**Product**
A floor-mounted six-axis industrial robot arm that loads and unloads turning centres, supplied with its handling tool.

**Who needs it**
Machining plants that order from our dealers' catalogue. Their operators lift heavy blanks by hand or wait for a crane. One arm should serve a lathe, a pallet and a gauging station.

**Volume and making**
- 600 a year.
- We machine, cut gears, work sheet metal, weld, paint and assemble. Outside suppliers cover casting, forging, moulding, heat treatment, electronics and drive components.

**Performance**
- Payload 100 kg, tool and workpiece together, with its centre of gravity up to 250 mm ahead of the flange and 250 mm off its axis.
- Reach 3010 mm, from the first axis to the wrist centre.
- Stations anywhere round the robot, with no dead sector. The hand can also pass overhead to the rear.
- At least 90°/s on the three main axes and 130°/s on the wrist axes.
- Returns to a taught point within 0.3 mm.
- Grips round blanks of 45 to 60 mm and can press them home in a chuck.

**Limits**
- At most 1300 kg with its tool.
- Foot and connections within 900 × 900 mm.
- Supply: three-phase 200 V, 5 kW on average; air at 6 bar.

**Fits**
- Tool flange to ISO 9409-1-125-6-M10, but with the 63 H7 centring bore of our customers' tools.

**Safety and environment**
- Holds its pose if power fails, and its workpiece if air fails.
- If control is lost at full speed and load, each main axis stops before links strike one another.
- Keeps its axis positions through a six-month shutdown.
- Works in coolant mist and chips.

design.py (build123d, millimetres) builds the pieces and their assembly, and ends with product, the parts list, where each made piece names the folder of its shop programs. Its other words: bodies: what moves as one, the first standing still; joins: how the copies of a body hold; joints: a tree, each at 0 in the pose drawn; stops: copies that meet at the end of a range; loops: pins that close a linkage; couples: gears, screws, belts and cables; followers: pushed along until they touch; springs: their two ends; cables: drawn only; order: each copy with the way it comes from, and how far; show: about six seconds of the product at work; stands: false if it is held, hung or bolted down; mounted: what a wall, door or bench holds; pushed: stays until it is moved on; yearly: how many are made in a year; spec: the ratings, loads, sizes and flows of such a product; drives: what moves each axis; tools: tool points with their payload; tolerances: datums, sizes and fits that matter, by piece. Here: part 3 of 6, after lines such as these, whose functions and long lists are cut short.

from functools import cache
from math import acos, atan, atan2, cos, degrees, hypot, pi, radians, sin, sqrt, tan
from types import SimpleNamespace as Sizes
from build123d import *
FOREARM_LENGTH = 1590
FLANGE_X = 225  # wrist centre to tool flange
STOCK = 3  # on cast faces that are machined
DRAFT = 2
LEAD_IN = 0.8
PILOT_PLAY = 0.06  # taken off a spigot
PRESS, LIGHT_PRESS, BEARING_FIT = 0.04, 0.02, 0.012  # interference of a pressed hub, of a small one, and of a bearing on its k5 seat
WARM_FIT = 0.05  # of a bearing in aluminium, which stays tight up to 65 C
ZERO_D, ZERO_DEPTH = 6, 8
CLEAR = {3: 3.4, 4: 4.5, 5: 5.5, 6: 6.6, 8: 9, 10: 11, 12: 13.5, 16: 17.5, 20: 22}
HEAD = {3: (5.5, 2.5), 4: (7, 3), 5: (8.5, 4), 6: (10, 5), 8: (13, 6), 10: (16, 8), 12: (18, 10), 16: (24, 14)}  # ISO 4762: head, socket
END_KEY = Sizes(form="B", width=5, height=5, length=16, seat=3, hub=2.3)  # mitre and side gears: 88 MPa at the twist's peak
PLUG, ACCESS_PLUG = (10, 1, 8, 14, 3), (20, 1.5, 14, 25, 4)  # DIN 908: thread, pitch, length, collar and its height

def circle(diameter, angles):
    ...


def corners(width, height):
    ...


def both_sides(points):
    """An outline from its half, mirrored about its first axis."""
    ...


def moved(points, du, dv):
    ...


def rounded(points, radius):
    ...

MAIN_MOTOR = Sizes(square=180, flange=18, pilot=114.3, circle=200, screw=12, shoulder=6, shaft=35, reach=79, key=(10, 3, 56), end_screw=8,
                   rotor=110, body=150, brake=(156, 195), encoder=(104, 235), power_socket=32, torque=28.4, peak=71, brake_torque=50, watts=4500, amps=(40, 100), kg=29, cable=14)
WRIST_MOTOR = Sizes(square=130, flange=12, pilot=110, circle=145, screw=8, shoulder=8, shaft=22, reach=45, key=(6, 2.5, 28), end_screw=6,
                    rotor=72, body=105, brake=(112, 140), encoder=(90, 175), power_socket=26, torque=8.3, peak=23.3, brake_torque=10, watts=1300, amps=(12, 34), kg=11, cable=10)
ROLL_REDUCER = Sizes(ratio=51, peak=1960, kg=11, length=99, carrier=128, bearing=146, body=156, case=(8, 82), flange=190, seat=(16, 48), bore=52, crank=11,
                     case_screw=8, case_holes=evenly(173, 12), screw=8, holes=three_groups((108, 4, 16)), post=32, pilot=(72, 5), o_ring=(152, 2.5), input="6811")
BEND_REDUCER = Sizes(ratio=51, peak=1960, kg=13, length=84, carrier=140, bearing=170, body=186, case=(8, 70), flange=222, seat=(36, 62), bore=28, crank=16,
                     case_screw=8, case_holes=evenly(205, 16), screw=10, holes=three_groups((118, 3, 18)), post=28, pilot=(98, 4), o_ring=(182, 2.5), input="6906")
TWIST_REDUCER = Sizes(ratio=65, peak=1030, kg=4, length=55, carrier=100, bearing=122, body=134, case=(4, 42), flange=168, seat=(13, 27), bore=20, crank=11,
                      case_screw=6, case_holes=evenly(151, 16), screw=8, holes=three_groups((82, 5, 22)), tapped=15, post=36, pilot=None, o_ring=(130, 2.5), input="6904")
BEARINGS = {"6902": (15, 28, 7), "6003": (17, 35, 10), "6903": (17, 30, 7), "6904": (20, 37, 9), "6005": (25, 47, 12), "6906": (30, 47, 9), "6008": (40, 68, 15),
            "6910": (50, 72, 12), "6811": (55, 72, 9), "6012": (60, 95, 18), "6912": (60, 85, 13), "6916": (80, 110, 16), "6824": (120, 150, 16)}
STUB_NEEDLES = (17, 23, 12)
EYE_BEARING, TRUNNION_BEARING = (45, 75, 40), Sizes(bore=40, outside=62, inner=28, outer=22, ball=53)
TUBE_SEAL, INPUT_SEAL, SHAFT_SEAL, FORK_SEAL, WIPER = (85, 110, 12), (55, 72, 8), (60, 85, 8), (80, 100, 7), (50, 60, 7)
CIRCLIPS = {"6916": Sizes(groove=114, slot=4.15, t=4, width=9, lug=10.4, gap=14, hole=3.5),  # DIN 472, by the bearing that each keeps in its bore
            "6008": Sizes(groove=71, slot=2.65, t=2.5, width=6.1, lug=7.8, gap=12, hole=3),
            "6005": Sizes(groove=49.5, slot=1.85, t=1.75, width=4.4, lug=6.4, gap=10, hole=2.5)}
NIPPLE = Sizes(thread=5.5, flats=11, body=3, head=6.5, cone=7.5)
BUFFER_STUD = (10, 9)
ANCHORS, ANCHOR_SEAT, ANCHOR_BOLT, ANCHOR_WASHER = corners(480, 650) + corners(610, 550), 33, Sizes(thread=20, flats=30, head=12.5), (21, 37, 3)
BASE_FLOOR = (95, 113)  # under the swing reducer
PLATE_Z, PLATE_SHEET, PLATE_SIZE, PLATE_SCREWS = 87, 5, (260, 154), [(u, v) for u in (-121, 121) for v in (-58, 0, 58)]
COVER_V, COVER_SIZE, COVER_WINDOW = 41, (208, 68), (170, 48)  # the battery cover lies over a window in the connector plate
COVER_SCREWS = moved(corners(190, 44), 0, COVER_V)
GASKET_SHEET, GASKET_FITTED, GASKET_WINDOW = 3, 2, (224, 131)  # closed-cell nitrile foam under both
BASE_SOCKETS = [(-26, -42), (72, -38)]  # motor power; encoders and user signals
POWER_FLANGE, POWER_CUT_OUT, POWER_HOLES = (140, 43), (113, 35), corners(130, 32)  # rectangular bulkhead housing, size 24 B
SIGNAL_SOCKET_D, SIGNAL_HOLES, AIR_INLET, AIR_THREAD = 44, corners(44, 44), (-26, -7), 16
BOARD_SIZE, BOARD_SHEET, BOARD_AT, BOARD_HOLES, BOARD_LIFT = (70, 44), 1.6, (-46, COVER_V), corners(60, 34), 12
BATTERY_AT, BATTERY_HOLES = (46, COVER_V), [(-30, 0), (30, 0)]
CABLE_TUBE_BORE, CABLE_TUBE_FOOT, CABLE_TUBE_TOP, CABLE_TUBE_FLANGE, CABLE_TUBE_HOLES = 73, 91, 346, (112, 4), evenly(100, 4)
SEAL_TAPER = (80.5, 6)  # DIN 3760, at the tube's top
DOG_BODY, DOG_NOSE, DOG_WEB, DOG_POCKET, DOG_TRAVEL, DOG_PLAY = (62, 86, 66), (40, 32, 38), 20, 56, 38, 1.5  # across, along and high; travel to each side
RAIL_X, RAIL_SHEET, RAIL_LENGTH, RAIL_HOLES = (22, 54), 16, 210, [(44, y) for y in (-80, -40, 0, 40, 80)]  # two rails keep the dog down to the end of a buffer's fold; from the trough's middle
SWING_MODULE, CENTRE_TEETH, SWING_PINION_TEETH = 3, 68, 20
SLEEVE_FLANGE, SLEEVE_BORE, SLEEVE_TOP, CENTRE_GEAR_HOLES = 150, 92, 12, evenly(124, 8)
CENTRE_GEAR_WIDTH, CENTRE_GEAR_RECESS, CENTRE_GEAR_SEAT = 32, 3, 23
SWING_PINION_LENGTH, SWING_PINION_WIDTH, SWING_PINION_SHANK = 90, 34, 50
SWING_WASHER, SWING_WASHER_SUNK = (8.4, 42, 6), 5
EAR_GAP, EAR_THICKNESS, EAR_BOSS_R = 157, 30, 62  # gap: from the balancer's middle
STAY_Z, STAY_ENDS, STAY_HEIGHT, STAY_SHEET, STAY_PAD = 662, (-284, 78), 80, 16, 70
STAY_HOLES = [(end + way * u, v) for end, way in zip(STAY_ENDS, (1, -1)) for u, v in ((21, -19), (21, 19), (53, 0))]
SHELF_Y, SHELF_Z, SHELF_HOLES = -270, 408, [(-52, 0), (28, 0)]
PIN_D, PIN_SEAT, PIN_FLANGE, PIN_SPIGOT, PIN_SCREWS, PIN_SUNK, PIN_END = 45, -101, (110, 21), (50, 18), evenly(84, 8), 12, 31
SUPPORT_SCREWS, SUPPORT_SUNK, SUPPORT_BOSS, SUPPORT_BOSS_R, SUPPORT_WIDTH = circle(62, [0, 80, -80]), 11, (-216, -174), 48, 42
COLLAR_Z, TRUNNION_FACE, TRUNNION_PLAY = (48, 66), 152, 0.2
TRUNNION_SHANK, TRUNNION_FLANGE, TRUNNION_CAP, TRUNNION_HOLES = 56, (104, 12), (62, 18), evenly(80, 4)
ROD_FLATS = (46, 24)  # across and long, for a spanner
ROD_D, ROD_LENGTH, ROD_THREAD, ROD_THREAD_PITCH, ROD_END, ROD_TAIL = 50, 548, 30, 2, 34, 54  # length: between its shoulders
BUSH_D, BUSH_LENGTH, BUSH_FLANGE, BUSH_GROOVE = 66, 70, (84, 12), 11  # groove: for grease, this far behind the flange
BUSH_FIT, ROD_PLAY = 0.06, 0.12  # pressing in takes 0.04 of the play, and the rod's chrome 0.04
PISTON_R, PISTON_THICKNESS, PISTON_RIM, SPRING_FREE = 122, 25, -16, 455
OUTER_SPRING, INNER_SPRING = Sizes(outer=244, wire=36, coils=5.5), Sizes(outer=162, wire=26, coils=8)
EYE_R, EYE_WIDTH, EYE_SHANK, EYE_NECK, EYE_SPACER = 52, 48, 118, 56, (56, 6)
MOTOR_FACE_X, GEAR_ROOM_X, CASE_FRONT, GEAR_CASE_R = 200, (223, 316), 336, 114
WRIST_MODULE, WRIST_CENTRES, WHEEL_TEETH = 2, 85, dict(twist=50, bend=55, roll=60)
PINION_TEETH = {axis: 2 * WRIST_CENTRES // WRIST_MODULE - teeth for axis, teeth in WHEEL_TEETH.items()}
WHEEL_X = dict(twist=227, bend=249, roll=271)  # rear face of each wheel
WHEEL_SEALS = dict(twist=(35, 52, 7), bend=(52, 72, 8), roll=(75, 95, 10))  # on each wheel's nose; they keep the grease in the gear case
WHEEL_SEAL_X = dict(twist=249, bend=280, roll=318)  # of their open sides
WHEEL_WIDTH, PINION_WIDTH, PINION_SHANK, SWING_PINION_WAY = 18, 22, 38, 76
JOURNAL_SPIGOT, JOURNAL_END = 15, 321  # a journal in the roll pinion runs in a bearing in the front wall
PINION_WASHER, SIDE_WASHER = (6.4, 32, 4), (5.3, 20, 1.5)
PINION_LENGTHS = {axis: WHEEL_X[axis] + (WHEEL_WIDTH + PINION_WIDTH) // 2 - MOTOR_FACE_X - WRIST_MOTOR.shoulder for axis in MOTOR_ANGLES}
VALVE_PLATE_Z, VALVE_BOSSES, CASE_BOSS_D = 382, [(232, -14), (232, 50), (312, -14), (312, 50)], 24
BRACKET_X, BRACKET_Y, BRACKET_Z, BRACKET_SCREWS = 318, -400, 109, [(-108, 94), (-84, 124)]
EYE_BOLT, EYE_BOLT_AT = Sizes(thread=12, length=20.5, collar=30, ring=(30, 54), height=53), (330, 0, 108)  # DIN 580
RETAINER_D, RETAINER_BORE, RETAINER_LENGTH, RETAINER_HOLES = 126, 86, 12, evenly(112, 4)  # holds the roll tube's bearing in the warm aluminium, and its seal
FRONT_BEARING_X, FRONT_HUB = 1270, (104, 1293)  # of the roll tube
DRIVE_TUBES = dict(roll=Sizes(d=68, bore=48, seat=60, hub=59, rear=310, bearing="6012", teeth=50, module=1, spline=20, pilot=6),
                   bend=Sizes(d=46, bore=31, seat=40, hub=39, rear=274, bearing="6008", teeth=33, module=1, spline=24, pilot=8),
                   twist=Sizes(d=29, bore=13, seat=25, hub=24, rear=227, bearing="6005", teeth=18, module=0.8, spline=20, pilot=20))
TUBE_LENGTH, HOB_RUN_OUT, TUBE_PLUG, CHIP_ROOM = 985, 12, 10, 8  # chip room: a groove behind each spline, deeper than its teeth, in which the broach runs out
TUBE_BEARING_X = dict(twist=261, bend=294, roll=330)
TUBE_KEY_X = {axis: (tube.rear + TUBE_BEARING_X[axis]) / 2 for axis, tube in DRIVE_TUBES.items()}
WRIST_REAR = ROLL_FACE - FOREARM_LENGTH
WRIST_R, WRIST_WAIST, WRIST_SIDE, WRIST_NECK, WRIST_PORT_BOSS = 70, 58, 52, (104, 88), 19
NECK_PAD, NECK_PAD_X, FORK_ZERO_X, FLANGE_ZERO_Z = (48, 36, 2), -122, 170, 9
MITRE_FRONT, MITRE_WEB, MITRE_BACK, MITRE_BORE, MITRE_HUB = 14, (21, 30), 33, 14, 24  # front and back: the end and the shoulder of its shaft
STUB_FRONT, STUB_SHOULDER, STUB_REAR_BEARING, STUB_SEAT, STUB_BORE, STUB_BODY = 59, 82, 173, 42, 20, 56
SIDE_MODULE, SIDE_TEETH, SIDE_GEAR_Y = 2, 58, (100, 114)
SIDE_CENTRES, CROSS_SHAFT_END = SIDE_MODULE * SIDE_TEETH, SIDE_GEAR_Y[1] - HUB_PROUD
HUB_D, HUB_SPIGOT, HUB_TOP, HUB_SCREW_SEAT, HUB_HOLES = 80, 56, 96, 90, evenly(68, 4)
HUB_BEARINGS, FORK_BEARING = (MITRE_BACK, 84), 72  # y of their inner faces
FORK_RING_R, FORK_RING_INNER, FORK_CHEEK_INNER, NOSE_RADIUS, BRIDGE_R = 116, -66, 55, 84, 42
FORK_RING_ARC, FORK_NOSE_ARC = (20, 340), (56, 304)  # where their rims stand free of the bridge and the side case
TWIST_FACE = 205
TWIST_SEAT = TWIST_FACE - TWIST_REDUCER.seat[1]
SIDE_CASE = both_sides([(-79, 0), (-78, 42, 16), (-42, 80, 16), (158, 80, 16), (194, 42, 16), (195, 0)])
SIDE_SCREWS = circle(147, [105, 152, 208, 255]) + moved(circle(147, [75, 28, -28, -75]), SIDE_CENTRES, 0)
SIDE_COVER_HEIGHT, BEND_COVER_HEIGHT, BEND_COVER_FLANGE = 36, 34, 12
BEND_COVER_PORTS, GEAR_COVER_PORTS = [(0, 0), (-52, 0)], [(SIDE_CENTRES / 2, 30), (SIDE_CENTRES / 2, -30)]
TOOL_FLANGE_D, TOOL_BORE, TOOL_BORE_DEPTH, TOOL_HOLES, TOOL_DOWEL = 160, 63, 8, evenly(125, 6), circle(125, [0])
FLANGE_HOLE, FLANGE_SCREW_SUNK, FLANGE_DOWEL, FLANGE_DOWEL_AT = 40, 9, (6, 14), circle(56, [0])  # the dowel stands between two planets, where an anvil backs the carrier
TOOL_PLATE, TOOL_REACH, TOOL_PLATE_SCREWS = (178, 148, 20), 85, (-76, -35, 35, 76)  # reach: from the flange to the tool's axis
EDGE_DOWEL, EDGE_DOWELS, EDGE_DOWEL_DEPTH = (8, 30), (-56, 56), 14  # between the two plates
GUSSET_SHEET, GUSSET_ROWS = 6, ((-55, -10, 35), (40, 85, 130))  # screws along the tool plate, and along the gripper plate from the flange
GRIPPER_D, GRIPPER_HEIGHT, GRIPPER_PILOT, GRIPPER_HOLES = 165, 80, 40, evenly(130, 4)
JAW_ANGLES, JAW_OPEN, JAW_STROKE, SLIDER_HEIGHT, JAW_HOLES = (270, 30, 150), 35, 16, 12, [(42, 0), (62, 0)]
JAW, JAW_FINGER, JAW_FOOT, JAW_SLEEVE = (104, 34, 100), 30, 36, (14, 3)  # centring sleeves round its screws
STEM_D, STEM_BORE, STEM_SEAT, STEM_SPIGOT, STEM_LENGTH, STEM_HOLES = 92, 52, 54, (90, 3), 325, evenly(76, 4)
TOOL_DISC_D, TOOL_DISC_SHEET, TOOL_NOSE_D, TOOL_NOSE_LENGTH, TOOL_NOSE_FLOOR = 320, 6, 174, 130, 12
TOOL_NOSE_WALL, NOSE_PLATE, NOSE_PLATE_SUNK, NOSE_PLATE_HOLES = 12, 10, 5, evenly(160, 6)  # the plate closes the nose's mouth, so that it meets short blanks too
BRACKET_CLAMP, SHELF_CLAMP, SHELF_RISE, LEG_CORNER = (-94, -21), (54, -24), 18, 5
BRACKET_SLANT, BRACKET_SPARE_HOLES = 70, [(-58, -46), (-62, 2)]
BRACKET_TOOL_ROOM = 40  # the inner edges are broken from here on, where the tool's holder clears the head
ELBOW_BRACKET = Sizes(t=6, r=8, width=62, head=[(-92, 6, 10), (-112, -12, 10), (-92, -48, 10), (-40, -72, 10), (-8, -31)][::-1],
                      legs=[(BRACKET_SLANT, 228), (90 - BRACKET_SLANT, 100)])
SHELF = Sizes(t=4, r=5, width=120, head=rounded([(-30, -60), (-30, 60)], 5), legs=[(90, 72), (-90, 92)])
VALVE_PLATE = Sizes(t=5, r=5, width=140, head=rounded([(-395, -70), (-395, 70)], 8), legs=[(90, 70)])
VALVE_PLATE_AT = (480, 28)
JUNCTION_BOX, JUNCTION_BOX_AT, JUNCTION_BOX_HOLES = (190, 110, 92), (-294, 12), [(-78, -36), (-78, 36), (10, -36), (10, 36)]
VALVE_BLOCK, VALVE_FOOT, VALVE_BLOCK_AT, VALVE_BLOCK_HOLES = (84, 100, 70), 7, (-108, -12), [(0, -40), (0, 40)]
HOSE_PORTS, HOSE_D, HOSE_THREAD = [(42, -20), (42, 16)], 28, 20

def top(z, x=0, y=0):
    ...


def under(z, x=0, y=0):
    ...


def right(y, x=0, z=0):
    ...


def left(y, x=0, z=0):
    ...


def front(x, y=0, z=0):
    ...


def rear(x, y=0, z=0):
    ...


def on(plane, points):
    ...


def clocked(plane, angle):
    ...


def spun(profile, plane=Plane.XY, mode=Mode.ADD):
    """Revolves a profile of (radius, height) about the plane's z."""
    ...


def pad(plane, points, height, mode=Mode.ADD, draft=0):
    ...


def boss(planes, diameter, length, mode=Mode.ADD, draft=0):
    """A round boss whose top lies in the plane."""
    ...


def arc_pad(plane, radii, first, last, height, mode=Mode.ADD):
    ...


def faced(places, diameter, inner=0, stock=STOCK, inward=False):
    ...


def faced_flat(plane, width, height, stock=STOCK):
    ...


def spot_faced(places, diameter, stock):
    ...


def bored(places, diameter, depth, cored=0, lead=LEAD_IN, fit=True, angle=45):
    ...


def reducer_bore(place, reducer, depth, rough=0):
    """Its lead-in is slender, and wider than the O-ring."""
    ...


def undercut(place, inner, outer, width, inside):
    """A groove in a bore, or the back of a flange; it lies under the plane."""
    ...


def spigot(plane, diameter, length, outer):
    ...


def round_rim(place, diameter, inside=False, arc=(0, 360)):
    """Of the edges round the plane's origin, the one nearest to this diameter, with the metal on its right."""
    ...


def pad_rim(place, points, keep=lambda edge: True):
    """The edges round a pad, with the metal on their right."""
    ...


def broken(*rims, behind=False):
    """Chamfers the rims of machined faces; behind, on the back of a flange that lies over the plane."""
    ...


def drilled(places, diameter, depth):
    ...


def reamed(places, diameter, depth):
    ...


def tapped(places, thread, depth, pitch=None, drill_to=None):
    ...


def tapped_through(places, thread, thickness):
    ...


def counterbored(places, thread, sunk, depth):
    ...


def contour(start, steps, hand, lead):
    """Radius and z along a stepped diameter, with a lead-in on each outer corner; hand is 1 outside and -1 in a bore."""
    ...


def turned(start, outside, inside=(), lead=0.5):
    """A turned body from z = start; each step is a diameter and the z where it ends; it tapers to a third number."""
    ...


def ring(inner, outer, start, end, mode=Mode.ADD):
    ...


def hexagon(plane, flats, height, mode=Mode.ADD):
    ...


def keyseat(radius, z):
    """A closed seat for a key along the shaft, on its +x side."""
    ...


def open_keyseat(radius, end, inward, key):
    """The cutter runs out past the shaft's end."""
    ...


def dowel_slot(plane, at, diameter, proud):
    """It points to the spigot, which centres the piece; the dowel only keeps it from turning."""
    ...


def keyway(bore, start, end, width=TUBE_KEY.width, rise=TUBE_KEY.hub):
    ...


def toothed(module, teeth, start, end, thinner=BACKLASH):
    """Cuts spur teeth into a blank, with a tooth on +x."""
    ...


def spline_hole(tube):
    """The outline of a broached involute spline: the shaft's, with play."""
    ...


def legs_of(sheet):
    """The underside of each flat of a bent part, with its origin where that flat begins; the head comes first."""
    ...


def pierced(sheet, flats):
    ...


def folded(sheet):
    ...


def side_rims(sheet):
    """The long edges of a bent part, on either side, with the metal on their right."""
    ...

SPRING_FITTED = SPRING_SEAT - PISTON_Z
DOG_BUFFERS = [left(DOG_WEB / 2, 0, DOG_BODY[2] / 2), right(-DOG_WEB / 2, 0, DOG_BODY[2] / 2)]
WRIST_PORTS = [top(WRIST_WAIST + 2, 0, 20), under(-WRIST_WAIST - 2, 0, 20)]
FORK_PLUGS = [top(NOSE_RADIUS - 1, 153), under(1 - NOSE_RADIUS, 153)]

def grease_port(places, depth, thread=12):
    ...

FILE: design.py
@cache
def wrist_base_casting():
    side, (wide, high) = WRIST_SIDE + STOCK, WRIST_NECK
    with BuildPart() as part:
        spun([(0, -side), (WRIST_R, -side), (WRIST_R, -25, 3), (WRIST_WAIST, -22, 3), (WRIST_WAIST, 40, 10), (52, side), (0, side)], left(0))
        pad(front(WRIST_REAR + 12), both_sides([(wide / 2 - 1, 0), (wide / 2 - 2, high / 2, 30), (2 - wide / 2, high / 2, 30), (1 - wide / 2, 0)]), -WRIST_REAR - 30)
        spun([(0, WRIST_REAR - STOCK), (66, WRIST_REAR - STOCK), (66, WRIST_REAR + 15, 4), (41, WRIST_REAR + 39), (0, WRIST_REAR + 39)], front(0))
        for face in (top(high / 2 - 2, NECK_PAD_X), under(2 - high / 2, NECK_PAD_X)):
            pad(face, rounded(corners(*NECK_PAD[:2]), 5), NECK_PAD[2] + 2, draft=10)
        boss([port.offset(STOCK) for port in WRIST_PORTS], WRIST_PORT_BOSS, 6 + STOCK, draft=10)
        spun([(0, -60), (BEND_REDUCER.pilot[0] / 2 - STOCK, -60), (BEND_REDUCER.pilot[0] / 2 - STOCK, -45), (49, -44), (49, 20, 8),
              (36, MITRE_BACK - 1, 6), (HUB_SPIGOT / 2 - STOCK, MITRE_BACK - 1), (HUB_SPIGOT / 2 - STOCK, 60), (0, 60)], left(0), Mode.SUBTRACT)
        boss(rear(WRIST_REAR - 10), 67.5, -WRIST_REAR, Mode.SUBTRACT)
    return part.part


def make_wrist_base():
    with BuildPart() as part:
        add(wrist_base_casting())
        faced(rear(WRIST_REAR), 136, 64)
        bored(rear(WRIST_REAR), BEARINGS["6910"][1], -WRIST_REAR - STUB_SHOULDER, cored=67)
        tapped(on(rear(WRIST_REAR), ROLL_REDUCER.holes), ROLL_REDUCER.screw, 15)
        faced(right(-WRIST_SIDE), 2 * WRIST_R + 4, 88)
        bored(right(-WRIST_SIDE), BEND_REDUCER.pilot[0], 9, cored=90)
        tapped(on(right(-WRIST_SIDE), BEND_REDUCER.holes), BEND_REDUCER.screw, 21)
        faced(left(WRIST_SIDE), 112, 46)
        bored(left(WRIST_SIDE), HUB_SPIGOT, WRIST_SIDE - MITRE_BACK + 2, cored=HUB_SPIGOT - 2 * STOCK)
        tapped(on(left(WRIST_SIDE), HUB_HOLES), 6, 15)
        faced(WRIST_PORTS, WRIST_PORT_BOSS + 5)
        grease_port(WRIST_PORTS, 17, 15)
        reamed(top(WRIST_NECK[1] / 2 + NECK_PAD[2], NECK_PAD_X), ZERO_D, ZERO_DEPTH)
    return part.part


BEND_SEAT = -WRIST_SIDE - BEND_REDUCER.seat[0]
BEND_COVER_SEAT = -WRIST_SIDE - BEND_REDUCER.seat[1]
BRIDGE = both_sides([(SIDE_CENTRES - BRIDGE_R, 0), (SIDE_CENTRES - BRIDGE_R, 15, 20), (134, NOSE_RADIUS + 2),
                     (TWIST_SEAT + STOCK, NOSE_RADIUS + 2), (TWIST_SEAT + STOCK, 0)])


@cache
def wrist_fork_casting():
    """x runs to the tool flange."""
    with BuildPart() as part:
        spun([(0, 60), (NOSE_RADIUS + 12, 60), (NOSE_RADIUS + 12, 135, 20), (NOSE_RADIUS + 1, 160, 20),
              (NOSE_RADIUS, TWIST_SEAT + STOCK), (0, TWIST_SEAT + STOCK)], front(0))
        pad(right(100), BRIDGE[1:4] + BRIDGE[5:], 200, Mode.INTERSECT)
        pad(right(FORK_RING_INNER + 12), both_sides([(70, 84), (150, 58, 12)]), 30)
        boss(right(-120), 2 * (BEND_REDUCER.body / 2 + 3), 68, Mode.SUBTRACT)
        pad(right(BEND_SEAT), corners(500, 300), 40, Mode.SUBTRACT)
        spun([(BEND_REDUCER.body / 2 - STOCK, BEND_SEAT - STOCK), (FORK_RING_R, BEND_SEAT - STOCK),
              (FORK_RING_R, FORK_RING_INNER, 4), (BEND_REDUCER.body / 2 - STOCK, FORK_RING_INNER)], left(0))
        pad(left(FORK_CHEEK_INNER), SIDE_CASE, HUB_TOP + STOCK - FORK_CHEEK_INNER)
        boss(left(FORK_CHEEK_INNER + 2, SIDE_CENTRES), HUB_D + 9, 12)
        spun([(0, TWIST_SEAT + STOCK), (NOSE_RADIUS + 3, TWIST_SEAT + STOCK), (NOSE_RADIUS + 3, 230), (0, 230)], front(0), Mode.SUBTRACT)
        spun([(0, 100), (30, 100, 8), (32, 146), (54, 147, 3), (55, 160), (TWIST_REDUCER.body / 2 - STOCK, 161), (TWIST_REDUCER.body / 2 - STOCK, 200), (0, 200)],
             front(0), Mode.SUBTRACT)
        spun([(0, 8), (29, 8, 6), (29, MITRE_BACK - 1), (HUB_SPIGOT / 2 - STOCK, MITRE_BACK), (HUB_SPIGOT / 2 - STOCK, WRIST_SIDE + 10),
              (HUB_D / 2 - 3, WRIST_SIDE + 12), (HUB_D / 2 - 3, 110), (0, 110)], left(0, SIDE_CENTRES), Mode.SUBTRACT)
        boss(left(110), HUB_D + 6, 60, Mode.SUBTRACT)
    return part.part


def make_wrist_fork():
    ring, nose, side, hub = right(BEND_SEAT), front(TWIST_SEAT), left(HUB_TOP), left(WRIST_SIDE, SIDE_CENTRES)
    (_, outside, width), clip = BEARINGS["6916"], CIRCLIPS["6916"]
    with BuildPart() as part:
        add(wrist_fork_casting())
        faced(ring, 2 * FORK_RING_R + 4, BEND_REDUCER.body - 12)
        reducer_bore(ring, BEND_REDUCER, FORK_RING_INNER - BEND_SEAT + 1)
        tapped_through(on(ring.offset(STOCK), BEND_REDUCER.case_holes), BEND_REDUCER.case_screw, FORK_RING_INNER - BEND_SEAT + STOCK)
        faced_flat(left(HUB_TOP, SIDE_CENTRES / 2), 290, 176)
        bored(side, outside - WARM_FIT, HUB_TOP - FORK_BEARING, cored=HUB_D + 6)
        undercut(left(FORK_BEARING + width + clip.slot), outside - 1, clip.groove, clip.slot, inside=True)
        bored(left(FORK_BEARING), FORK_SEAL[1], FORK_SEAL[2] + 1, cored=HUB_D + 6)
        bored(left(HUB_TOP, SIDE_CENTRES), HUB_D + 1, HUB_TOP - WRIST_SIDE, cored=46, fit=False)
        bored(hub, HUB_SPIGOT, WRIST_SIDE - MITRE_BACK + 1, cored=HUB_SPIGOT - 2 * STOCK)
        tapped(on(hub, HUB_HOLES), 6, 15)
        tapped(on(side, SIDE_SCREWS[:4]), 6, 15, drill_to=HUB_TOP - FORK_CHEEK_INNER + 1)
        tapped(on(side, SIDE_SCREWS[4:]), 6, 15)
        faced(nose, 2 * NOSE_RADIUS + 4, TWIST_REDUCER.body - 12)
        reducer_bore(nose, TWIST_REDUCER, 17)
        tapped(on(nose, TWIST_REDUCER.case_holes), TWIST_REDUCER.case_screw, 18)
        spot_faced(FORK_PLUGS, 20, 4)
        grease_port(FORK_PLUGS, 34)
        reamed(top(NOSE_RADIUS + 1, FORK_ZERO_X), ZERO_D, ZERO_DEPTH + 1)
        broken(round_rim(ring, 2 * FORK_RING_R, arc=FORK_RING_ARC), round_rim(nose, 2 * NOSE_RADIUS, arc=FORK_NOSE_ARC), pad_rim(side, SIDE_CASE))
    return part.part


BEND_COVER_TAPS, GEAR_COVER_TAPS = on(under(BEND_COVER_HEIGHT - 10), BEND_COVER_PORTS), on(under(SIDE_COVER_HEIGHT - 10), GEAR_COVER_PORTS)


@cache
def bend_cover_casting():
    r, high = BEND_REDUCER.body / 2, BEND_COVER_HEIGHT
    with BuildPart() as part:
        spun([(0, high - 7), (r - 18, high - 7, 10), (r - 4, 14, 6), (r - STOCK, -STOCK), (FORK_RING_R, -STOCK),
              (FORK_RING_R - 1, BEND_COVER_FLANGE + STOCK), (r + 3, BEND_COVER_FLANGE + STOCK),
              (r + 2, 20, 4), (r - 14, high, 14), (0, high)])
        boss(BEND_COVER_TAPS, 26, 4, draft=30)
    return part.part


def make_bend_cover():
    with BuildPart() as part:
        add(bend_cover_casting())
        faced(under(0), 2 * FORK_RING_R + 4, BEND_REDUCER.body - 12)
        reducer_bore(under(0), BEND_REDUCER, 9, rough=2)
        spot_faced(on(top(BEND_COVER_HEIGHT - 2), BEND_COVER_PORTS), 22, 2)
        spot_faced(on(top(BEND_COVER_FLANGE), BEND_REDUCER.case_holes), 14.5, 12)
        drilled(on(top(BEND_COVER_FLANGE), BEND_REDUCER.case_holes), CLEAR[8], BEND_COVER_FLANGE + STOCK + 1)
        grease_port(BEND_COVER_TAPS, 16, 13)
    return part.part


@cache
def gear_cover_casting():
    with BuildPart() as part:
        pad(top(-STOCK), SIDE_CASE[1:5] + SIDE_CASE[6:], SIDE_COVER_HEIGHT + STOCK, draft=DRAFT)
        fillet(part.faces().sort_by(Axis.Z)[-1].edges(), 8)
        with BuildSketch(top(-STOCK, SIDE_CENTRES / 2)):
            SlotOverall(SIDE_CENTRES + 129, 129)
        extrude(amount=SIDE_COVER_HEIGHT - 7 + STOCK, taper=DRAFT, mode=Mode.SUBTRACT)
        boss(GEAR_COVER_TAPS, 26, 4, draft=30)
    return part.part


def make_gear_cover():
    with BuildPart() as part:
        add(gear_cover_casting())
        faced_flat(under(0, SIDE_CENTRES / 2), 290, 176)
        spot_faced(on(top(SIDE_COVER_HEIGHT - 2), GEAR_COVER_PORTS), 22, 2)
        counterbored(on(top(SIDE_COVER_HEIGHT), SIDE_SCREWS), 6, SIDE_COVER_HEIGHT - 12, SIDE_COVER_HEIGHT + STOCK)
        grease_port(GEAR_COVER_TAPS, 16, 13)
    return part.part


# ================================================================ turned pieces and gears
def tip(module, teeth):
    return module * (teeth + 2)


def make_cable_tube():
    seat, length, (flange, thickness) = BASE_FLOOR[1] - CABLE_TUBE_FOOT, CABLE_TUBE_TOP - CABLE_TUBE_FOOT, CABLE_TUBE_FLANGE
    with BuildPart() as part:
        turned(0, [(TUBE_SEAL[0] - PILOT_PLAY, seat), (flange, seat + thickness), (TUBE_SEAL[0] + 2, length - 30), (TUBE_SEAL[0], length - SEAL_TAPER[1]),
                   (TUBE_SEAL[0], length, SEAL_TAPER[0])], [(CABLE_TUBE_BORE, length)], lead=0.6)
        drilled(on(under(seat), CABLE_TUBE_HOLES), CLEAR[5], thickness + 1)
    return part.part

def make_centre_gear():
    with BuildPart() as part:
        high = CENTRE_GEAR_WIDTH
        turned(0, [(tip(SWING_MODULE, CENTRE_TEETH), high)], [(SLEEVE_FLANGE, CENTRE_GEAR_RECESS), (SLEEVE_BORE, CENTRE_GEAR_SEAT), (SLEEVE_FLANGE + 20, high)])
        drilled(on(top(CENTRE_GEAR_SEAT), CENTRE_GEAR_HOLES), CLEAR[8], CENTRE_GEAR_SEAT)
        toothed(SWING_MODULE, CENTRE_TEETH, 0, high)
    return part.part


def pinion(motor, module, teeth, width, length, shank, recess=()):
    """It sits against the shoulder of its motor's shaft; z = 0 at its free end."""
    ahead = length - (motor.reach - motor.shoulder) - 2
    with BuildPart() as part:
        turned(0, [(tip(module, teeth), width), (shank, length)], [*recess, *[(motor.shaft + 2, ahead)] * (ahead > 20), (motor.shaft, length)])
        keyway(motor.shaft, 0, length, motor.key[0], motor.key[1] + 0.3)
        toothed(module, teeth, 0, width)
    return part.part


def make_swing_pinion():
    return pinion(MAIN_MOTOR, SWING_MODULE, SWING_PINION_TEETH, SWING_PINION_WIDTH, SWING_PINION_LENGTH, SWING_PINION_SHANK, [(SWING_WASHER[1] + 1, SWING_WASHER_SUNK)])


def make_twist_pinion():
    return pinion(WRIST_MOTOR, WRIST_MODULE, PINION_TEETH["twist"], PINION_WIDTH, PINION_LENGTHS["twist"], PINION_SHANK)


def make_bend_pinion():
    return pinion(WRIST_MOTOR, WRIST_MODULE, PINION_TEETH["bend"], PINION_WIDTH, PINION_LENGTHS["bend"], PINION_SHANK)


def make_roll_pinion():
    return pinion(WRIST_MOTOR, WRIST_MODULE, PINION_TEETH["roll"], PINION_WIDTH, PINION_LENGTHS["roll"], PINION_SHANK)


JOURNAL_LENGTH = JOURNAL_END - MOTOR_FACE_X - WRIST_MOTOR.shoulder - PINION_LENGTHS["roll"]


def make_pinion_journal():
    """z = 0 on the roll pinion's free end."""
    seat, _, width = BEARINGS["6902"]
    with BuildPart() as part:
        turned(-JOURNAL_SPIGOT, [(WRIST_MOTOR.shaft + 2 + LIGHT_PRESS, 0), PINION_WASHER[1:], (seat + 3, JOURNAL_LENGTH - width), (seat + BEARING_FIT, JOURNAL_LENGTH)])
        drilled(top(JOURNAL_LENGTH), CLEAR[WRIST_MOTOR.end_screw], JOURNAL_LENGTH + JOURNAL_SPIGOT + 1)
    return part.part


def inner_ring(bearing):
    bore, outside, _ = BEARINGS[bearing]
    return bore + 0.32 * (outside - bore)


def wheel(axis, hub, within=None):
    """The wheel of a drive tube: its nose runs in a seal and clamps the tube's bearing, and its back holds the bearing, the circlip and the seal of the tube within."""
    tube, track, length, seats = DRIVE_TUBES[axis], WHEEL_SEALS[axis][0], TUBE_BEARING_X[axis] - WHEEL_X[axis], []
    if within:
        (_, outside, width), depth = BEARINGS[DRIVE_TUBES[within].bearing], TUBE_BEARING_X[within] - WHEEL_X[axis]
        seats = [(WHEEL_SEALS[within][1], WHEEL_SEAL_X[within] + WHEEL_SEALS[within][2] - WHEEL_X[axis]), (outside - BEARING_FIT, depth + width)]
    with BuildPart() as part:
        turned(0, [(tip(WRIST_MODULE, WHEEL_TEETH[axis]), WHEEL_WIDTH), (track + 10, WHEEL_WIDTH + hub), (track, length - 4), (track, length, int(inner_ring(tube.bearing)))],
               [*seats, (tube.hub, length)])
        if within:
            clip = CIRCLIPS[DRIVE_TUBES[within].bearing]
            undercut(under(depth - clip.slot), outside - 1, clip.groove, clip.slot, inside=True)
        keyway(tube.hub, 0, length)
        toothed(WRIST_MODULE, WHEEL_TEETH[axis], 0, WHEEL_WIDTH)
    return part.part


def make_twist_wheel():
    return wheel("twist", 3)


def make_bend_wheel():
    return wheel("bend", 10, "twist")


def make_roll_wheel():
    return wheel("roll", 23, "bend")


def drive_tube(axis):
    tube = DRIVE_TUBES[axis]
    bearing = TUBE_BEARING_X[axis] - tube.rear
    front_end, shoulder = [(tube.d, TUBE_LENGTH)], FRONT_BEARING_X - tube.rear
    if axis == "roll":  # seat of its front bearing, and track of the seal
        front_end = [(tube.d, shoulder), (tube.seat + BEARING_FIT, shoulder + BEARINGS["6912"][2]), (tube.seat - PILOT_PLAY, TUBE_LENGTH)]
    with BuildPart() as part:
        turned(0, [(tube.hub + PRESS, bearing + 0.5), (tube.seat + BEARING_FIT, bearing + BEARINGS[tube.bearing][2]), *front_end], [(tube.bore, TUBE_LENGTH)], lead=0.4)
        keyseat(tube.hub / 2, TUBE_KEY_X[axis] - tube.rear)
        undercut(top(TUBE_LENGTH - tube.spline), tube.bore - 0.4, tip(tube.module, tube.teeth) + 1, CHIP_ROOM, inside=True)
        pad(top(TUBE_LENGTH - tube.spline - 1), spline_hole(tube), tube.spline + 1, Mode.SUBTRACT)
    return part.part


def make_twist_tube():
    return drive_tube("twist")


def make_bend_tube():
    return drive_tube("bend")


def make_roll_tube():
    return drive_tube("roll")


def splined_end(axis):
    """Relief, spline and tapered pilot of a stub, measured back from the wrist centre."""
    tube = DRIVE_TUBES[axis]
    mouth, plain = FOREARM_LENGTH - tube.rear - TUBE_LENGTH, int(tube.module * (tube.teeth - 3))
    end = mouth + tube.spline + tube.pilot
    return [(plain, mouth), (tip(tube.module, tube.teeth), mouth + tube.spline), (plain, end - 4), (plain, end, plain - 3)]


STUB_NEEDLES_Z = splined_end("bend")[1][1] - STUB_NEEDLES[2]


def make_bend_stub():
    (relief, spline, *pilot), tube, (seat, _, width) = splined_end("bend"), DRIVE_TUBES["bend"], BEARINGS["6910"]
    with BuildPart() as part:
        turned(STUB_FRONT, [(STUB_SEAT + PRESS, STUB_SHOULDER), (seat + BEARING_FIT, STUB_SHOULDER + width),
                            (STUB_BODY, STUB_REAR_BEARING), (seat + BEARING_FIT, STUB_REAR_BEARING + width),
                            (spline[0], relief[1] - HOB_RUN_OUT), relief, spline, *pilot], [(STUB_BORE, STUB_NEEDLES_Z), (STUB_NEEDLES[1] - LIGHT_PRESS, pilot[-1][1])])
        keyseat(STUB_SEAT / 2, (STUB_FRONT + STUB_SHOULDER) / 2)
        toothed(tube.module, tube.teeth, relief[1], spline[1], 0)
    return part.part


def make_twist_stub():
    (relief, spline, *pilot), tube, (seat, _, width) = splined_end("twist"), DRIVE_TUBES["twist"], BEARINGS["6903"]
    with BuildPart() as part:
        turned(MITRE_FRONT, [(MITRE_BORE + LIGHT_PRESS, MITRE_BACK), (seat, MITRE_BACK + width),
                             (STUB_BORE - 1, STUB_NEEDLES_Z - 4), (seat, relief[1] - 9), relief, spline, *pilot], lead=0.4)
        tapped(under(MITRE_FRONT), 5, 10)
        open_keyseat(MITRE_BORE / 2, MITRE_FRONT, 1, END_KEY)
        toothed(tube.module, tube.teeth, relief[1], spline[1], 0)
    return part.part


def make_bearing_retainer():
    """z = 0 on the forearm's rear face."""
    _, outside, width = WHEEL_SEALS["roll"]
    with BuildPart() as part:
        turned(0, [(RETAINER_D, RETAINER_LENGTH)], [(RETAINER_BORE, RETAINER_LENGTH - width), (outside, RETAINER_LENGTH)])
        drilled(on(top(RETAINER_LENGTH), RETAINER_HOLES), CLEAR[5], RETAINER_LENGTH + 1)
    return part.part


def make_cross_shaft():
    (seat, _, width), (first, second), end = BEARINGS["6003"], HUB_BEARINGS, CROSS_SHAFT_END
    with BuildPart() as part:
        turned(MITRE_FRONT, [(MITRE_BORE + LIGHT_PRESS, first), (seat + BEARING_FIT, first + width), (seat + 4, second),
                             (seat + BEARING_FIT, second + width), (MITRE_BORE + LIGHT_PRESS, end)], lead=0.4)
        tapped(top(end), 5, 10)
        tapped(under(MITRE_FRONT), 5, 10)
        open_keyseat(MITRE_BORE / 2, MITRE_FRONT, 1, END_KEY)
        open_keyseat(MITRE_BORE / 2, end, -1, END_KEY)
    return part.part


def make_bearing_hub():
    (_, outside, width), (first, second) = BEARINGS["6003"], HUB_BEARINGS
    with BuildPart() as part:
        turned(first, [(HUB_SPIGOT - PILOT_PLAY, WRIST_SIDE), (HUB_D - LIGHT_PRESS, HUB_SCREW_SEAT), (HUB_SPIGOT - 2, HUB_TOP)],
               [(outside, first + width), (outside - 5, second), (outside, HUB_TOP)])
        drilled(on(top(HUB_SCREW_SEAT), HUB_HOLES), CLEAR[6], HUB_SCREW_SEAT - WRIST_SIDE + 1)
    return part.part


def make_side_gear():
    start = HUB_BEARINGS[1] + BEARINGS["6003"][2]
    with BuildPart() as part:
        turned(start, [(int(inner_ring("6003")), SIDE_GEAR_Y[0]), (tip(SIDE_MODULE, SIDE_TEETH), SIDE_GEAR_Y[1])], [(MITRE_BORE, SIDE_GEAR_Y[1])])
        keyway(MITRE_BORE, start, SIDE_GEAR_Y[1])
        toothed(SIDE_MODULE, SIDE_TEETH, *SIDE_GEAR_Y)
    return part.part


def make_tool_flange():
    face = FLANGE_X - TWIST_FACE
    floor = face - TOOL_BORE_DEPTH
    with BuildPart() as part:
        turned(-3, [(TOOL_FLANGE_D, face)], [(TWIST_REDUCER.carrier, 0), (FLANGE_HOLE, floor), (TOOL_BORE, face)], lead=LEAD_IN)
        tapped_through(on(top(face), TOOL_HOLES), 10, face + 3)
        reamed(on(top(face), TOOL_DOWEL), 10, 12)
        dowel_slot(under(0), FLANGE_DOWEL_AT, FLANGE_DOWEL[0], FLANGE_DOWEL[1] // 2)
        reamed(left(TOOL_FLANGE_D / 2, 0, FLANGE_ZERO_Z), ZERO_D, ZERO_DEPTH)
        counterbored(on(top(face), TWIST_REDUCER.holes), TWIST_REDUCER.screw, FLANGE_SCREW_SUNK, face)
    return part.part


def make_tool_plate():
    """z = 0 on the flange."""
    width, height, thickness = TOOL_PLATE
    with BuildPart() as part:
        pad(top(-6), corners(width, height), thickness + 6)
        spigot(under(-6), TOOL_BORE - PILOT_PLAY, 6, width + 56)
        counterbored(on(top(thickness), TOOL_HOLES), 10, 10, thickness)
        drilled(on(top(thickness), TOOL_DOWEL), 10.1, thickness + 1)
        tapped([left(height / 2, x, thickness / 2) for x in TOOL_PLATE_SCREWS], 8, 22)
        reamed([left(height / 2, x, thickness / 2) for x in EDGE_DOWELS], EDGE_DOWEL[0], EDGE_DOWEL_DEPTH)
        tapped([edge(side * width / 2, y, thickness / 2) for edge, side in ((front, 1), (rear, -1)) for y in GUSSET_ROWS[0]], 8, 21)
    return part.part


GRIPPER_PLATE_HOLES, GRIPPER_PLATE_DOWELS = ([(TOOL_PLATE[2] / 2 - TOOL_REACH, y) for y in row] for row in (TOOL_PLATE_SCREWS, EDGE_DOWELS))


def make_gripper_plate():
    """It lies on the edge of the tool plate; the origin is on the tool's axis."""
    width, length, thickness = TOOL_PLATE
    with BuildPart() as part:
        pad(Plane.XY, moved(corners(length, width), length / 2 - TOOL_REACH, 0), thickness)
        bored(under(0), *STEM_SPIGOT)
        bored(top(thickness), GRIPPER_PILOT, 4)
        counterbored(on(top(thickness), GRIPPER_PLATE_HOLES + STEM_HOLES), 8, 9, thickness)
        drilled(on(top(thickness), GRIPPER_HOLES), CLEAR[10], thickness + 1)
        reamed(on(top(thickness), GRIPPER_PLATE_DOWELS), EDGE_DOWEL[0], thickness + 1)
        tapped([edge(side * width / 2, x - TOOL_REACH, thickness / 2) for edge, side in ((left, 1), (right, -1)) for x in GUSSET_ROWS[1]], 8, 21)
    return part.part


@cache
def make_jaw():
    """It grips with the face at x = 0."""
    length, width, height = JAW
    with BuildPart() as part:
        pad(Plane.XY, moved(corners(length, width), length / 2, 0), height)
        faced_flat(top(JAW_FOOT, JAW_FINGER + length / 2), length, width + 24, height - JAW_FOOT)
        counterbored(on(top(JAW_FOOT), JAW_HOLES), 10, 11, JAW_FOOT)
        bored(on(under(0), JAW_HOLES), JAW_SLEEVE[0], JAW_SLEEVE[1] + 1, lead=0.4)
    return part.part


def make_pusher_stem():
    """z = 0 on the disc."""
    end = STEM_LENGTH + STEM_SPIGOT[1]
    with BuildPart() as part:
        turned(0, [(STEM_D, STEM_LENGTH - 1), (STEM_SPIGOT[0] - PILOT_PLAY, end)], [(STEM_SEAT, 8), (STEM_BORE, end)])
        tapped(on(top(end), STEM_HOLES) + on(under(0), STEM_HOLES), 8, 20)
    return part.part


def make_tool_nose():
    """z = 0 on the disc; its spigot reaches through the disc into the stem."""
    with BuildPart() as part:
        turned(-TOOL_DISC_SHEET - 6, [(STEM_SEAT - PILOT_PLAY, 0), (TOOL_NOSE_D, TOOL_NOSE_LENGTH)],
               [(40, TOOL_NOSE_FLOOR), (TOOL_NOSE_D - 2 * TOOL_NOSE_WALL, TOOL_NOSE_LENGTH)], lead=1)
        drilled(on(under(0), STEM_HOLES), CLEAR[8], TOOL_NOSE_FLOOR + 1)
        tapped(on(top(TOOL_NOSE_LENGTH), NOSE_PLATE_HOLES), 4, 13)
    return part.part


def make_nose_plate():
    """z = 0 on the nose's rim."""
    with BuildPart() as part:
        turned(0, [(TOOL_NOSE_D, NOSE_PLATE)])
        counterbored(on(top(NOSE_PLATE), NOSE_PLATE_HOLES), 4, NOSE_PLATE_SUNK, NOSE_PLATE)
    return part.part


def make_crank_pin():
    """z = 0 on its seat in the arm."""
    shoulder, end = PIN_FLANGE[1] + EYE_SPACER[1], PIN_SEAT - SUPPORT_BOSS[1] + PIN_END
    with BuildPart() as part:
        turned(-PIN_SPIGOT[1], [(PIN_SPIGOT[0] + PRESS, 0), PIN_FLANGE, (EYE_SPACER[0] + 5, shoulder - 2, EYE_SPACER[0]), (EYE_SPACER[0], shoulder),
                                (PIN_D + LIGHT_PRESS, shoulder + EYE_BEARING[2]), (PIN_D - PILOT_PLAY, end)], lead=1)
        counterbored(on(top(PIN_FLANGE[1]), PIN_SCREWS), 12, PIN_SUNK, PIN_FLANGE[1])
        tapped(top(end), 12, 20)  # to draw the bearing on, and for a puller
    return part.part


def make_stop_dog():
    """It slides along y."""
    (across, along, high), (wide, thick, proud) = DOG_BODY, DOG_NOSE
    step = (along - thick) / 2 + 6
    with BuildPart() as part:
        pad(Plane.XY, corners(across, along), high + proud)
        for side in (1, -1):
            faced_flat(top(high, 0, side * (thick + step) / 2), across + 24, step, proud)
            faced_flat(clocked(top(high, side * (wide / 2 + 11)), 90), thick + 24, 22, proud)
        bored([seat.offset((along - DOG_WEB) / 2) for seat in DOG_BUFFERS], DOG_POCKET, (along - DOG_WEB) / 2, fit=False)
        tapped_through(DOG_BUFFERS[0], BUFFER_STUD[0], DOG_WEB)
    return part.part


def make_trunnion():
    """z = 0 on the ear's outer face; its shoulder locates the inner ring of the bearing."""
    bearing = TRUNNION_BEARING
    shoulder = TRUNNION_FACE + (bearing.inner - bearing.outer) / 2 + TRUNNION_PLAY - EAR_GAP - EAR_THICKNESS
    with BuildPart() as part:
        turned(shoulder - bearing.inner, [(bearing.bore - LIGHT_PRESS, shoulder), (TRUNNION_SHANK - PILOT_PLAY, 0), TRUNNION_FLANGE, TRUNNION_CAP], lead=1)
        drilled(on(top(TRUNNION_FLANGE[1]), TRUNNION_HOLES), CLEAR[8], TRUNNION_FLANGE[1] + 1)
    return part.part


def make_balancer_rod():
    relief, thread, (across, long) = ROD_THREAD - 3, ROD_THREAD, ROD_FLATS
    with BuildPart() as part:
        turned(-ROD_TAIL, [(thread, 1 - PISTON_THICKNESS), (relief, 5 - PISTON_THICKNESS), (thread, 0), (ROD_D - ROD_PLAY, ROD_LENGTH),
                           (relief, ROD_LENGTH + 4), (thread, ROD_LENGTH + ROD_END)], lead=0.9)
        for side in (front(across / 2, 0, ROD_LENGTH - long), rear(-across / 2, 0, ROD_LENGTH - long)):
            faced_flat(side, ROD_D - 6, long, (ROD_D - across) / 2)
    return part.part


def make_guide_bush():
    with BuildPart() as part:
        turned(-BUSH_LENGTH, [(BUSH_D + BUSH_FIT, -BUSH_GROOVE - 4), (BUSH_D - 3, 4 - BUSH_GROOVE), (BUSH_D + BUSH_FIT, 0), BUSH_FLANGE],
               [(ROD_D, BUSH_FLANGE[1] - WIPER[2]), (WIPER[1], BUSH_FLANGE[1])], lead=1)
        drilled([front(BUSH_D / 2, 0, -BUSH_GROOVE), rear(-BUSH_D / 2, 0, -BUSH_GROOVE)], 4, (BUSH_D - ROD_D) / 2 + 1)
    return part.part


def spring(sizes):
    with BuildPart() as part:
        ring(sizes.outer - 2 * sizes.wire, sizes.outer, 0, SPRING_FITTED)
    return part.part


def make_outer_spring():
    return spring(OUTER_SPRING)


def make_inner_spring():
    return spring(INNER_SPRING)


# ================================================================ sheet pieces; a hole is (flat, x, y, diameter)
def seen_from(flat, points):
    return [tuple(flat.to_local_coords(Vector(p)))[:2] for p in points]


BRACKET_FLATS, SHELF_FLATS, VALVE_FLATS = legs_of(ELBOW_BRACKET), legs_of(SHELF), legs_of(VALVE_PLATE)
BRACKET_PLACE = left(BRACKET_Y, BRACKET_X + ELBOW_BRACKET.t - BRACKET_FLATS[-1].origin.X, BRACKET_Z).location
SHELF_PLACE = Plane((sum(x for x, _ in SHELF_HOLES) / 2, SHELF_Y, SHELF_Z - SHELF_RISE), (0, 0, -1), (0, -1, 0)).location
VALVE_PLACE = Pos(*VALVE_PLATE_AT, VALVE_PLATE_Z)
BOX_SCREWS, VALVE_SCREWS = moved(JUNCTION_BOX_HOLES, *JUNCTION_BOX_AT), moved(VALVE_BLOCK_HOLES, *VALVE_BLOCK_AT)
ELBOW_BRACKET.holes = [*[(0, *p, CLEAR[8]) for p in (BRACKET_CLAMP, *BRACKET_SPARE_HOLES)],
                       *[(2, *p, CLEAR[8]) for p in seen_from(Plane(BRACKET_PLACE * BRACKET_FLATS[2].location), [(BRACKET_X, y, z) for y, z in BRACKET_SCREWS])]]
SHELF.holes = [(2, *SHELF_CLAMP, CLEAR[8]), *[(0, *p, CLEAR[8]) for p in seen_from(Plane(SHELF_PLACE), [(x, SHELF_Y, SHELF_Z) for x, _ in SHELF_HOLES])]]
VALVE_PLATE.holes = [*[(0, *p, CLEAR[8]) for p in moved(VALVE_BOSSES, -VALVE_PLATE_AT[0], -VALVE_PLATE_AT[1])], *[(1, *p, HOSE_THREAD + 0.5) for p in HOSE_PORTS]]
PLATE_OUTLINE = rounded(corners(*PLATE_SIZE), 6)
COVER_OUTLINE, COVER_OPENING = (rounded(moved(corners(*size), 0, COVER_V), 4) for size in (COVER_SIZE, COVER_WINDOW))
CONNECTOR_PLATE = Sizes(t=PLATE_SHEET, outline=PLATE_OUTLINE, windows=[rounded(moved(corners(*POWER_CUT_OUT), *BASE_SOCKETS[0]), 2), COVER_OPENING],
                        holes=[*[(0, *p, CLEAR[6]) for p in PLATE_SCREWS], (0, *BASE_SOCKETS[1], SIGNAL_SOCKET_D), (0, *AIR_INLET, AIR_THREAD + 0.5)])
BATTERY_COVER = Sizes(t=PLATE_SHEET, outline=COVER_OUTLINE, holes=[(0, *p, CLEAR[5]) for p in COVER_SCREWS])
PLATE_GASKET = Sizes(t=GASKET_SHEET, outline=PLATE_OUTLINE, windows=[rounded(corners(*GASKET_WINDOW), 10)], holes=[(0, *p, CLEAR[6]) for p in PLATE_SCREWS])
COVER_GASKET = Sizes(t=GASKET_SHEET, outline=COVER_OUTLINE, windows=[COVER_OPENING], holes=BATTERY_COVER.holes)
SOCKET_SCREWS, BATTERY_SCREWS = moved(POWER_HOLES, *BASE_SOCKETS[0]) + moved(SIGNAL_HOLES, *BASE_SOCKETS[1]), moved(BATTERY_HOLES, *BATTERY_AT)
STOP_RAIL = Sizes(t=RAIL_SHEET, outline=rounded(moved(corners(RAIL_X[1] - RAIL_X[0], RAIL_LENGTH), sum(RAIL_X) / 2, 0), 5), holes=[])
STAY = Sizes(t=STAY_SHEET, outline=rounded(moved(corners(STAY_ENDS[1] - STAY_ENDS[0], STAY_HEIGHT), sum(STAY_ENDS) / 2, 0), 10), holes=[(0, *p, CLEAR[16]) for p in STAY_HOLES])
GUSSET_HOLES = [(TOOL_PLATE[2] / 2, v) for v in GUSSET_ROWS[0]] + [(u, sum(TOOL_PLATE[1:]) / 2) for u in GUSSET_ROWS[1]]
TOOL_GUSSET = Sizes(t=GUSSET_SHEET, holes=[(0, *p, CLEAR[8]) for p in GUSSET_HOLES],
                    outline=rounded(moved([(0, -TOOL_PLATE[1]), (TOOL_PLATE[2], -TOOL_PLATE[1]), (TOOL_PLATE[1], 0), TOOL_PLATE[1:], (0, TOOL_PLATE[2])], 0, TOOL_PLATE[1] / 2), 5))
TOOL_DISC = Sizes(t=TOOL_DISC_SHEET, holes=[(0, 0, 0, STEM_SEAT + 0.5), *[(0, *p, CLEAR[8]) for p in STEM_HOLES]])


def make_elbow_bracket():
    with BuildPart() as part:
        folded(ELBOW_BRACKET)
        t, half, (_, slant), (_, foot) = ELBOW_BRACKET.t, ELBOW_BRACKET.width / 2, *ELBOW_BRACKET.legs
        head = [(0, half), *[(x, -y, *radius) for x, y, *radius in ELBOW_BRACKET.head], (0, -half)]
        broken(pad_rim(under(0), head, lambda edge: edge.center().X < -ELBOW_BRACKET.r))
        broken(pad_rim(under(t), head, lambda edge: edge.bounding_box().max.X < -half), behind=True)
        outside, inside = [Plane(flat.origin, flat.x_dir, -flat.z_dir) for flat in BRACKET_FLATS], [flat.offset(t) for flat in BRACKET_FLATS]
        for (_, leg, sole), start in ((outside, 0), (inside, BRACKET_TOOL_ROOM)):
            _, sides = pad_rim(leg, [(start, -half), (slant, -half), (slant, half), (start, half)], lambda edge: abs(edge.center().Y) > 1)
            end = pad_rim(sole, [(0, -half), (foot, -half, LEG_CORNER), (foot, half, LEG_CORNER), (0, half)], lambda edge: edge.center().Z > sole.origin.Z + 1)
            broken(end, *[(sole, [side]) for side in sides])
    return part.part


def make_harness_shelf():
    with BuildPart() as part:
        folded(SHELF)
    return part.part


def make_valve_plate():
    with BuildPart() as part:
        folded(VALVE_PLATE)
        tapped_through(on(top(VALVE_PLATE.t), BOX_SCREWS + VALVE_SCREWS), 5, VALVE_PLATE.t)
        half = VALVE_PLATE.width / 2
        head, end = [(0, -half), *VALVE_PLATE.head, (0, half)], lambda edge: edge.center().X < VALVE_PLATE.head[0][0] + VALVE_PLATE.t
        broken(*side_rims(VALVE_PLATE), pad_rim(top(VALVE_PLATE.t), head, end))
        broken(pad_rim(top(0), head, end), behind=True)
    return part.part


def blank(sheet):
    pad(Plane.XY, sheet.outline, sheet.t)
    for window in getattr(sheet, "windows", []):
        pad(Plane.XY, window, sheet.t, Mode.SUBTRACT)
    pierced(sheet, [Plane.XY])


def make_connector_plate():
    with BuildPart() as part:
        blank(CONNECTOR_PLATE)
        tapped_through(on(top(PLATE_SHEET), SOCKET_SCREWS), 4, PLATE_SHEET)
        tapped_through(on(top(PLATE_SHEET), COVER_SCREWS), 5, PLATE_SHEET)
    return part.part


def make_battery_cover():
    with BuildPart() as part:
        blank(BATTERY_COVER)
        drilled(on(top(PLATE_SHEET, *BOARD_AT), BOARD_HOLES), CLEAR[3], PLATE_SHEET + 1)
        tapped_through(on(top(PLATE_SHEET), BATTERY_SCREWS), 4, PLATE_SHEET)
    return part.part

def make_plate_gasket():
    # At its free thickness
    with BuildPart() as part:
        blank(PLATE_GASKET)
    return part.part


def make_cover_gasket():
    # At its free thickness
    with BuildPart() as part:
        blank(COVER_GASKET)
    return part.part


def make_stop_rail():
    with BuildPart() as part:
        blank(STOP_RAIL)
        drilled(on(top(RAIL_SHEET), RAIL_HOLES), CLEAR[12], RAIL_SHEET + 1)
    return part.part


def make_turret_stay():
    with BuildPart() as part:
        blank(STAY)
        broken(pad_rim(under(0), STAY.outline), pad_rim(top(STAY.t), STAY.outline))
    return part.part


@cache
def make_tool_gusset():
    with BuildPart() as part:
        blank(TOOL_GUSSET)
    return part.part


def make_tool_disc():
    with BuildPart() as part:
        ring(0, TOOL_DISC_D, 0, TOOL_DISC_SHEET)
        pierced(TOOL_DISC, [Plane.XY])
        broken(round_rim(under(0), TOOL_DISC_D), round_rim(top(TOOL_DISC_SHEET), TOOL_DISC_D))
    return part.part


def make_battery_board():
    with BuildPart() as part:
        pad(Plane.XY, corners(*BOARD_SIZE), BOARD_SHEET)
        boss(on(top(BOARD_SHEET), BOARD_HOLES), 3.2, BOARD_SHEET, Mode.SUBTRACT)
    return part.part


# ================================================================ bought: fasteners, bearings, seals
@cache
def make_screw(thread, length):
    head, socket = HEAD[thread]
    with BuildPart() as part:
        spun([(0, -length), (thread / 2 - 0.6, -length), (thread / 2, 0.6 - length), (thread / 2, 0),
              (head / 2, 0), (head / 2, 0.9 * thread), (0.44 * head, thread), (0, thread)])
        hexagon(top(0.45 * thread), socket, thread, Mode.SUBTRACT)
    return part.part


@cache
def make_nut(thread, flats, height):
    with BuildPart() as part:
        hexagon(Plane.XY, flats, height)
        edge = min(0.12 * height + thread / 30, 2)
        spun([(thread / 2, 0), (flats / 2, 0), (0.58 * flats, edge), (0.58 * flats, height - edge), (flats / 2, height), (thread / 2, height)], mode=Mode.INTERSECT)
    return part.part


@cache
def make_washer(bore, outside, thickness):
    with BuildPart() as part:
        ring(bore, outside, 0, thickness)
    return part.part


@cache
def make_dowel(diameter, length):
    with BuildPart() as part:
        spun([(0, 0), *contour(0, [(diameter, length)], 1, diameter / 10), (0, length)])
    return part.part


def make_key(key):
    """It lies along x, with z = 0 on the shaft's surface."""
    with BuildPart() as part:
        with BuildSketch(top(-key.seat)):
            SlotOverall(key.length, key.width) if key.form == "A" else Rectangle(key.length, key.width)
        extrude(amount=key.height)
    return part.part


@cache
def make_anchor_bolt():
    # Its thread in the floor is left out
    bolt = ANCHOR_BOLT
    with BuildPart() as part:
        hexagon(Plane.XY, bolt.flats, bolt.head)
        spun([(0, 0), (0.58 * bolt.flats, 0), (0.58 * bolt.flats, bolt.head - 1.6), (0.48 * bolt.flats, bolt.head), (0, bolt.head)], mode=Mode.INTERSECT)
        ring(0, bolt.thread, -ANCHOR_SEAT - ANCHOR_WASHER[2], 0)
    return part.part


@cache
def make_screw_plug(thread, pitch, length, collar, height):
    with BuildPart() as part:
        spun([(0, -length), (thread / 2 - 0.7 * pitch, -length), (thread / 2, 0.7 * pitch - length), (thread / 2, 0),
              (collar / 2, 0), (collar / 2, height - 0.5), (collar / 2 - 0.5, height), (0, height)])
        hexagon(top(height - thread / 2), thread / 2, thread, Mode.SUBTRACT)
    return part.part


@cache
def make_grease_nipple():
    """DIN 71412 A."""
    size, (neck, bead) = NIPPLE, (2.45, NIPPLE.head / 2)
    with BuildPart() as part:
        Cylinder(PLUG[0] / 2, size.thread, align=(Align.CENTER, Align.CENTER, Align.MAX))
        chamfer(part.edges().group_by(Axis.Z)[0], 0.6)
        hexagon(clocked(top(0), 30), size.flats, size.body)
        spun([(0, 0), (3, 0), (neck, 1.4), (neck, 2.8), (bead, 3.8), (bead, 4.9), (1.6, size.cone), (0, size.cone)], top(size.body))
        with Locations((0, 0, size.body + size.cone)):
            Cylinder(1, 1, mode=Mode.SUBTRACT)
            with Locations((0, 0, -0.9)):
                Sphere(0.9)  # the ball that closes it
        ring(0, 2.5, -size.thread, size.body, Mode.SUBTRACT)
    return part.part


def make_eye_bolt():
    d, collar, (inner, outer) = EYE_BOLT.thread, EYE_BOLT.collar, EYE_BOLT.ring
    with BuildPart() as part:
        spun([(0, -EYE_BOLT.length), (d / 2 - 1, -EYE_BOLT.length), (d / 2, 1 - EYE_BOLT.length), (d / 2, 0), (collar / 2, 0), (collar / 2, 4.5), (3.4, 10), (0, 10)])
        with Locations(right(0, 0, EYE_BOLT.height - outer / 2).location):
            Torus((outer + inner) / 4, (outer - inner) / 4)
    return part.part


def make_circlip(bearing):
    clip = CIRCLIPS[bearing]
    radius = clip.groove / 2
    eyes = radius - clip.lug + clip.hole / 2 + 1.2
    eye, lug = (degrees((clip.gap / 2 + n * clip.hole) / eyes) for n in (1, 2.2))
    with BuildPart() as part:
        ring(0, 2 * radius, 0, clip.t)
        boss(top(clip.t, 0, -0.2 * clip.width), 2 * (radius - 0.8 * clip.width), clip.t, Mode.SUBTRACT)
        arc_pad(Plane.XY, (radius - clip.lug, radius - 1), 270 - lug, 270 + lug, clip.t)
        pad(top(0, 0, -radius), corners(clip.gap, radius), clip.t, Mode.SUBTRACT)
        boss(on(top(clip.t), circle(2 * eyes, (270 - eye, 270 + eye))), clip.hole, clip.t, Mode.SUBTRACT)
    return part.part


@cache
def make_standoff():
    with BuildPart() as part:
        hexagon(Plane.XY, 5.5, BOARD_LIFT)
        ring(0, 3, 0, BOARD_LIFT, Mode.SUBTRACT)
    return part.part


def raceway(bearing, play):
    bore, outside, width = BEARINGS[bearing]
    land, depth = inner_ring(bearing) / 2 + play, 0.06 * (outside - bore)
    return [(land, 0.25 * width), (land - depth, 0.4 * width), (land - depth, 0.6 * width), (land, 0.75 * width)]


@cache
def make_inner_ring(bearing):
    bore, _, width = BEARINGS[bearing]
    with BuildPart() as part:
        spun([(bore / 2, 0), (inner_ring(bearing) / 2, 0), *raceway(bearing, 0), (inner_ring(bearing) / 2, width), (bore / 2, width)])
    return part.part


@cache
def make_outer_ring(bearing):
    # With the balls and seals, as one ring
    bore, outside, width = BEARINGS[bearing]
    race, balls = (bore + outside - inner_ring(bearing)) / 2, inner_ring(bearing) / 2 + 0.05
    with BuildPart() as part:
        spun([(balls, 0.3), (race, 0.3), (race, 0), (outside / 2, 0), (outside / 2, width), (race, width),
              (race, width - 0.3), (balls, width - 0.3), *raceway(bearing, 0.05)[::-1]])
    return part.part


def make_needle_cup():
    bore, outside, width = STUB_NEEDLES
    with BuildPart() as part:
        ring(bore + 1, outside, 0, width)
        ring(0, outside - 2, 1, width - 1, Mode.SUBTRACT)
    return part.part


def make_needles():
    # The needles in their cage, as one ring
    bore, outside, width = STUB_NEEDLES
    with BuildPart() as part:
        ring(bore + 0.04, outside - 2.04, 1.1, width - 1.1)
    return part.part
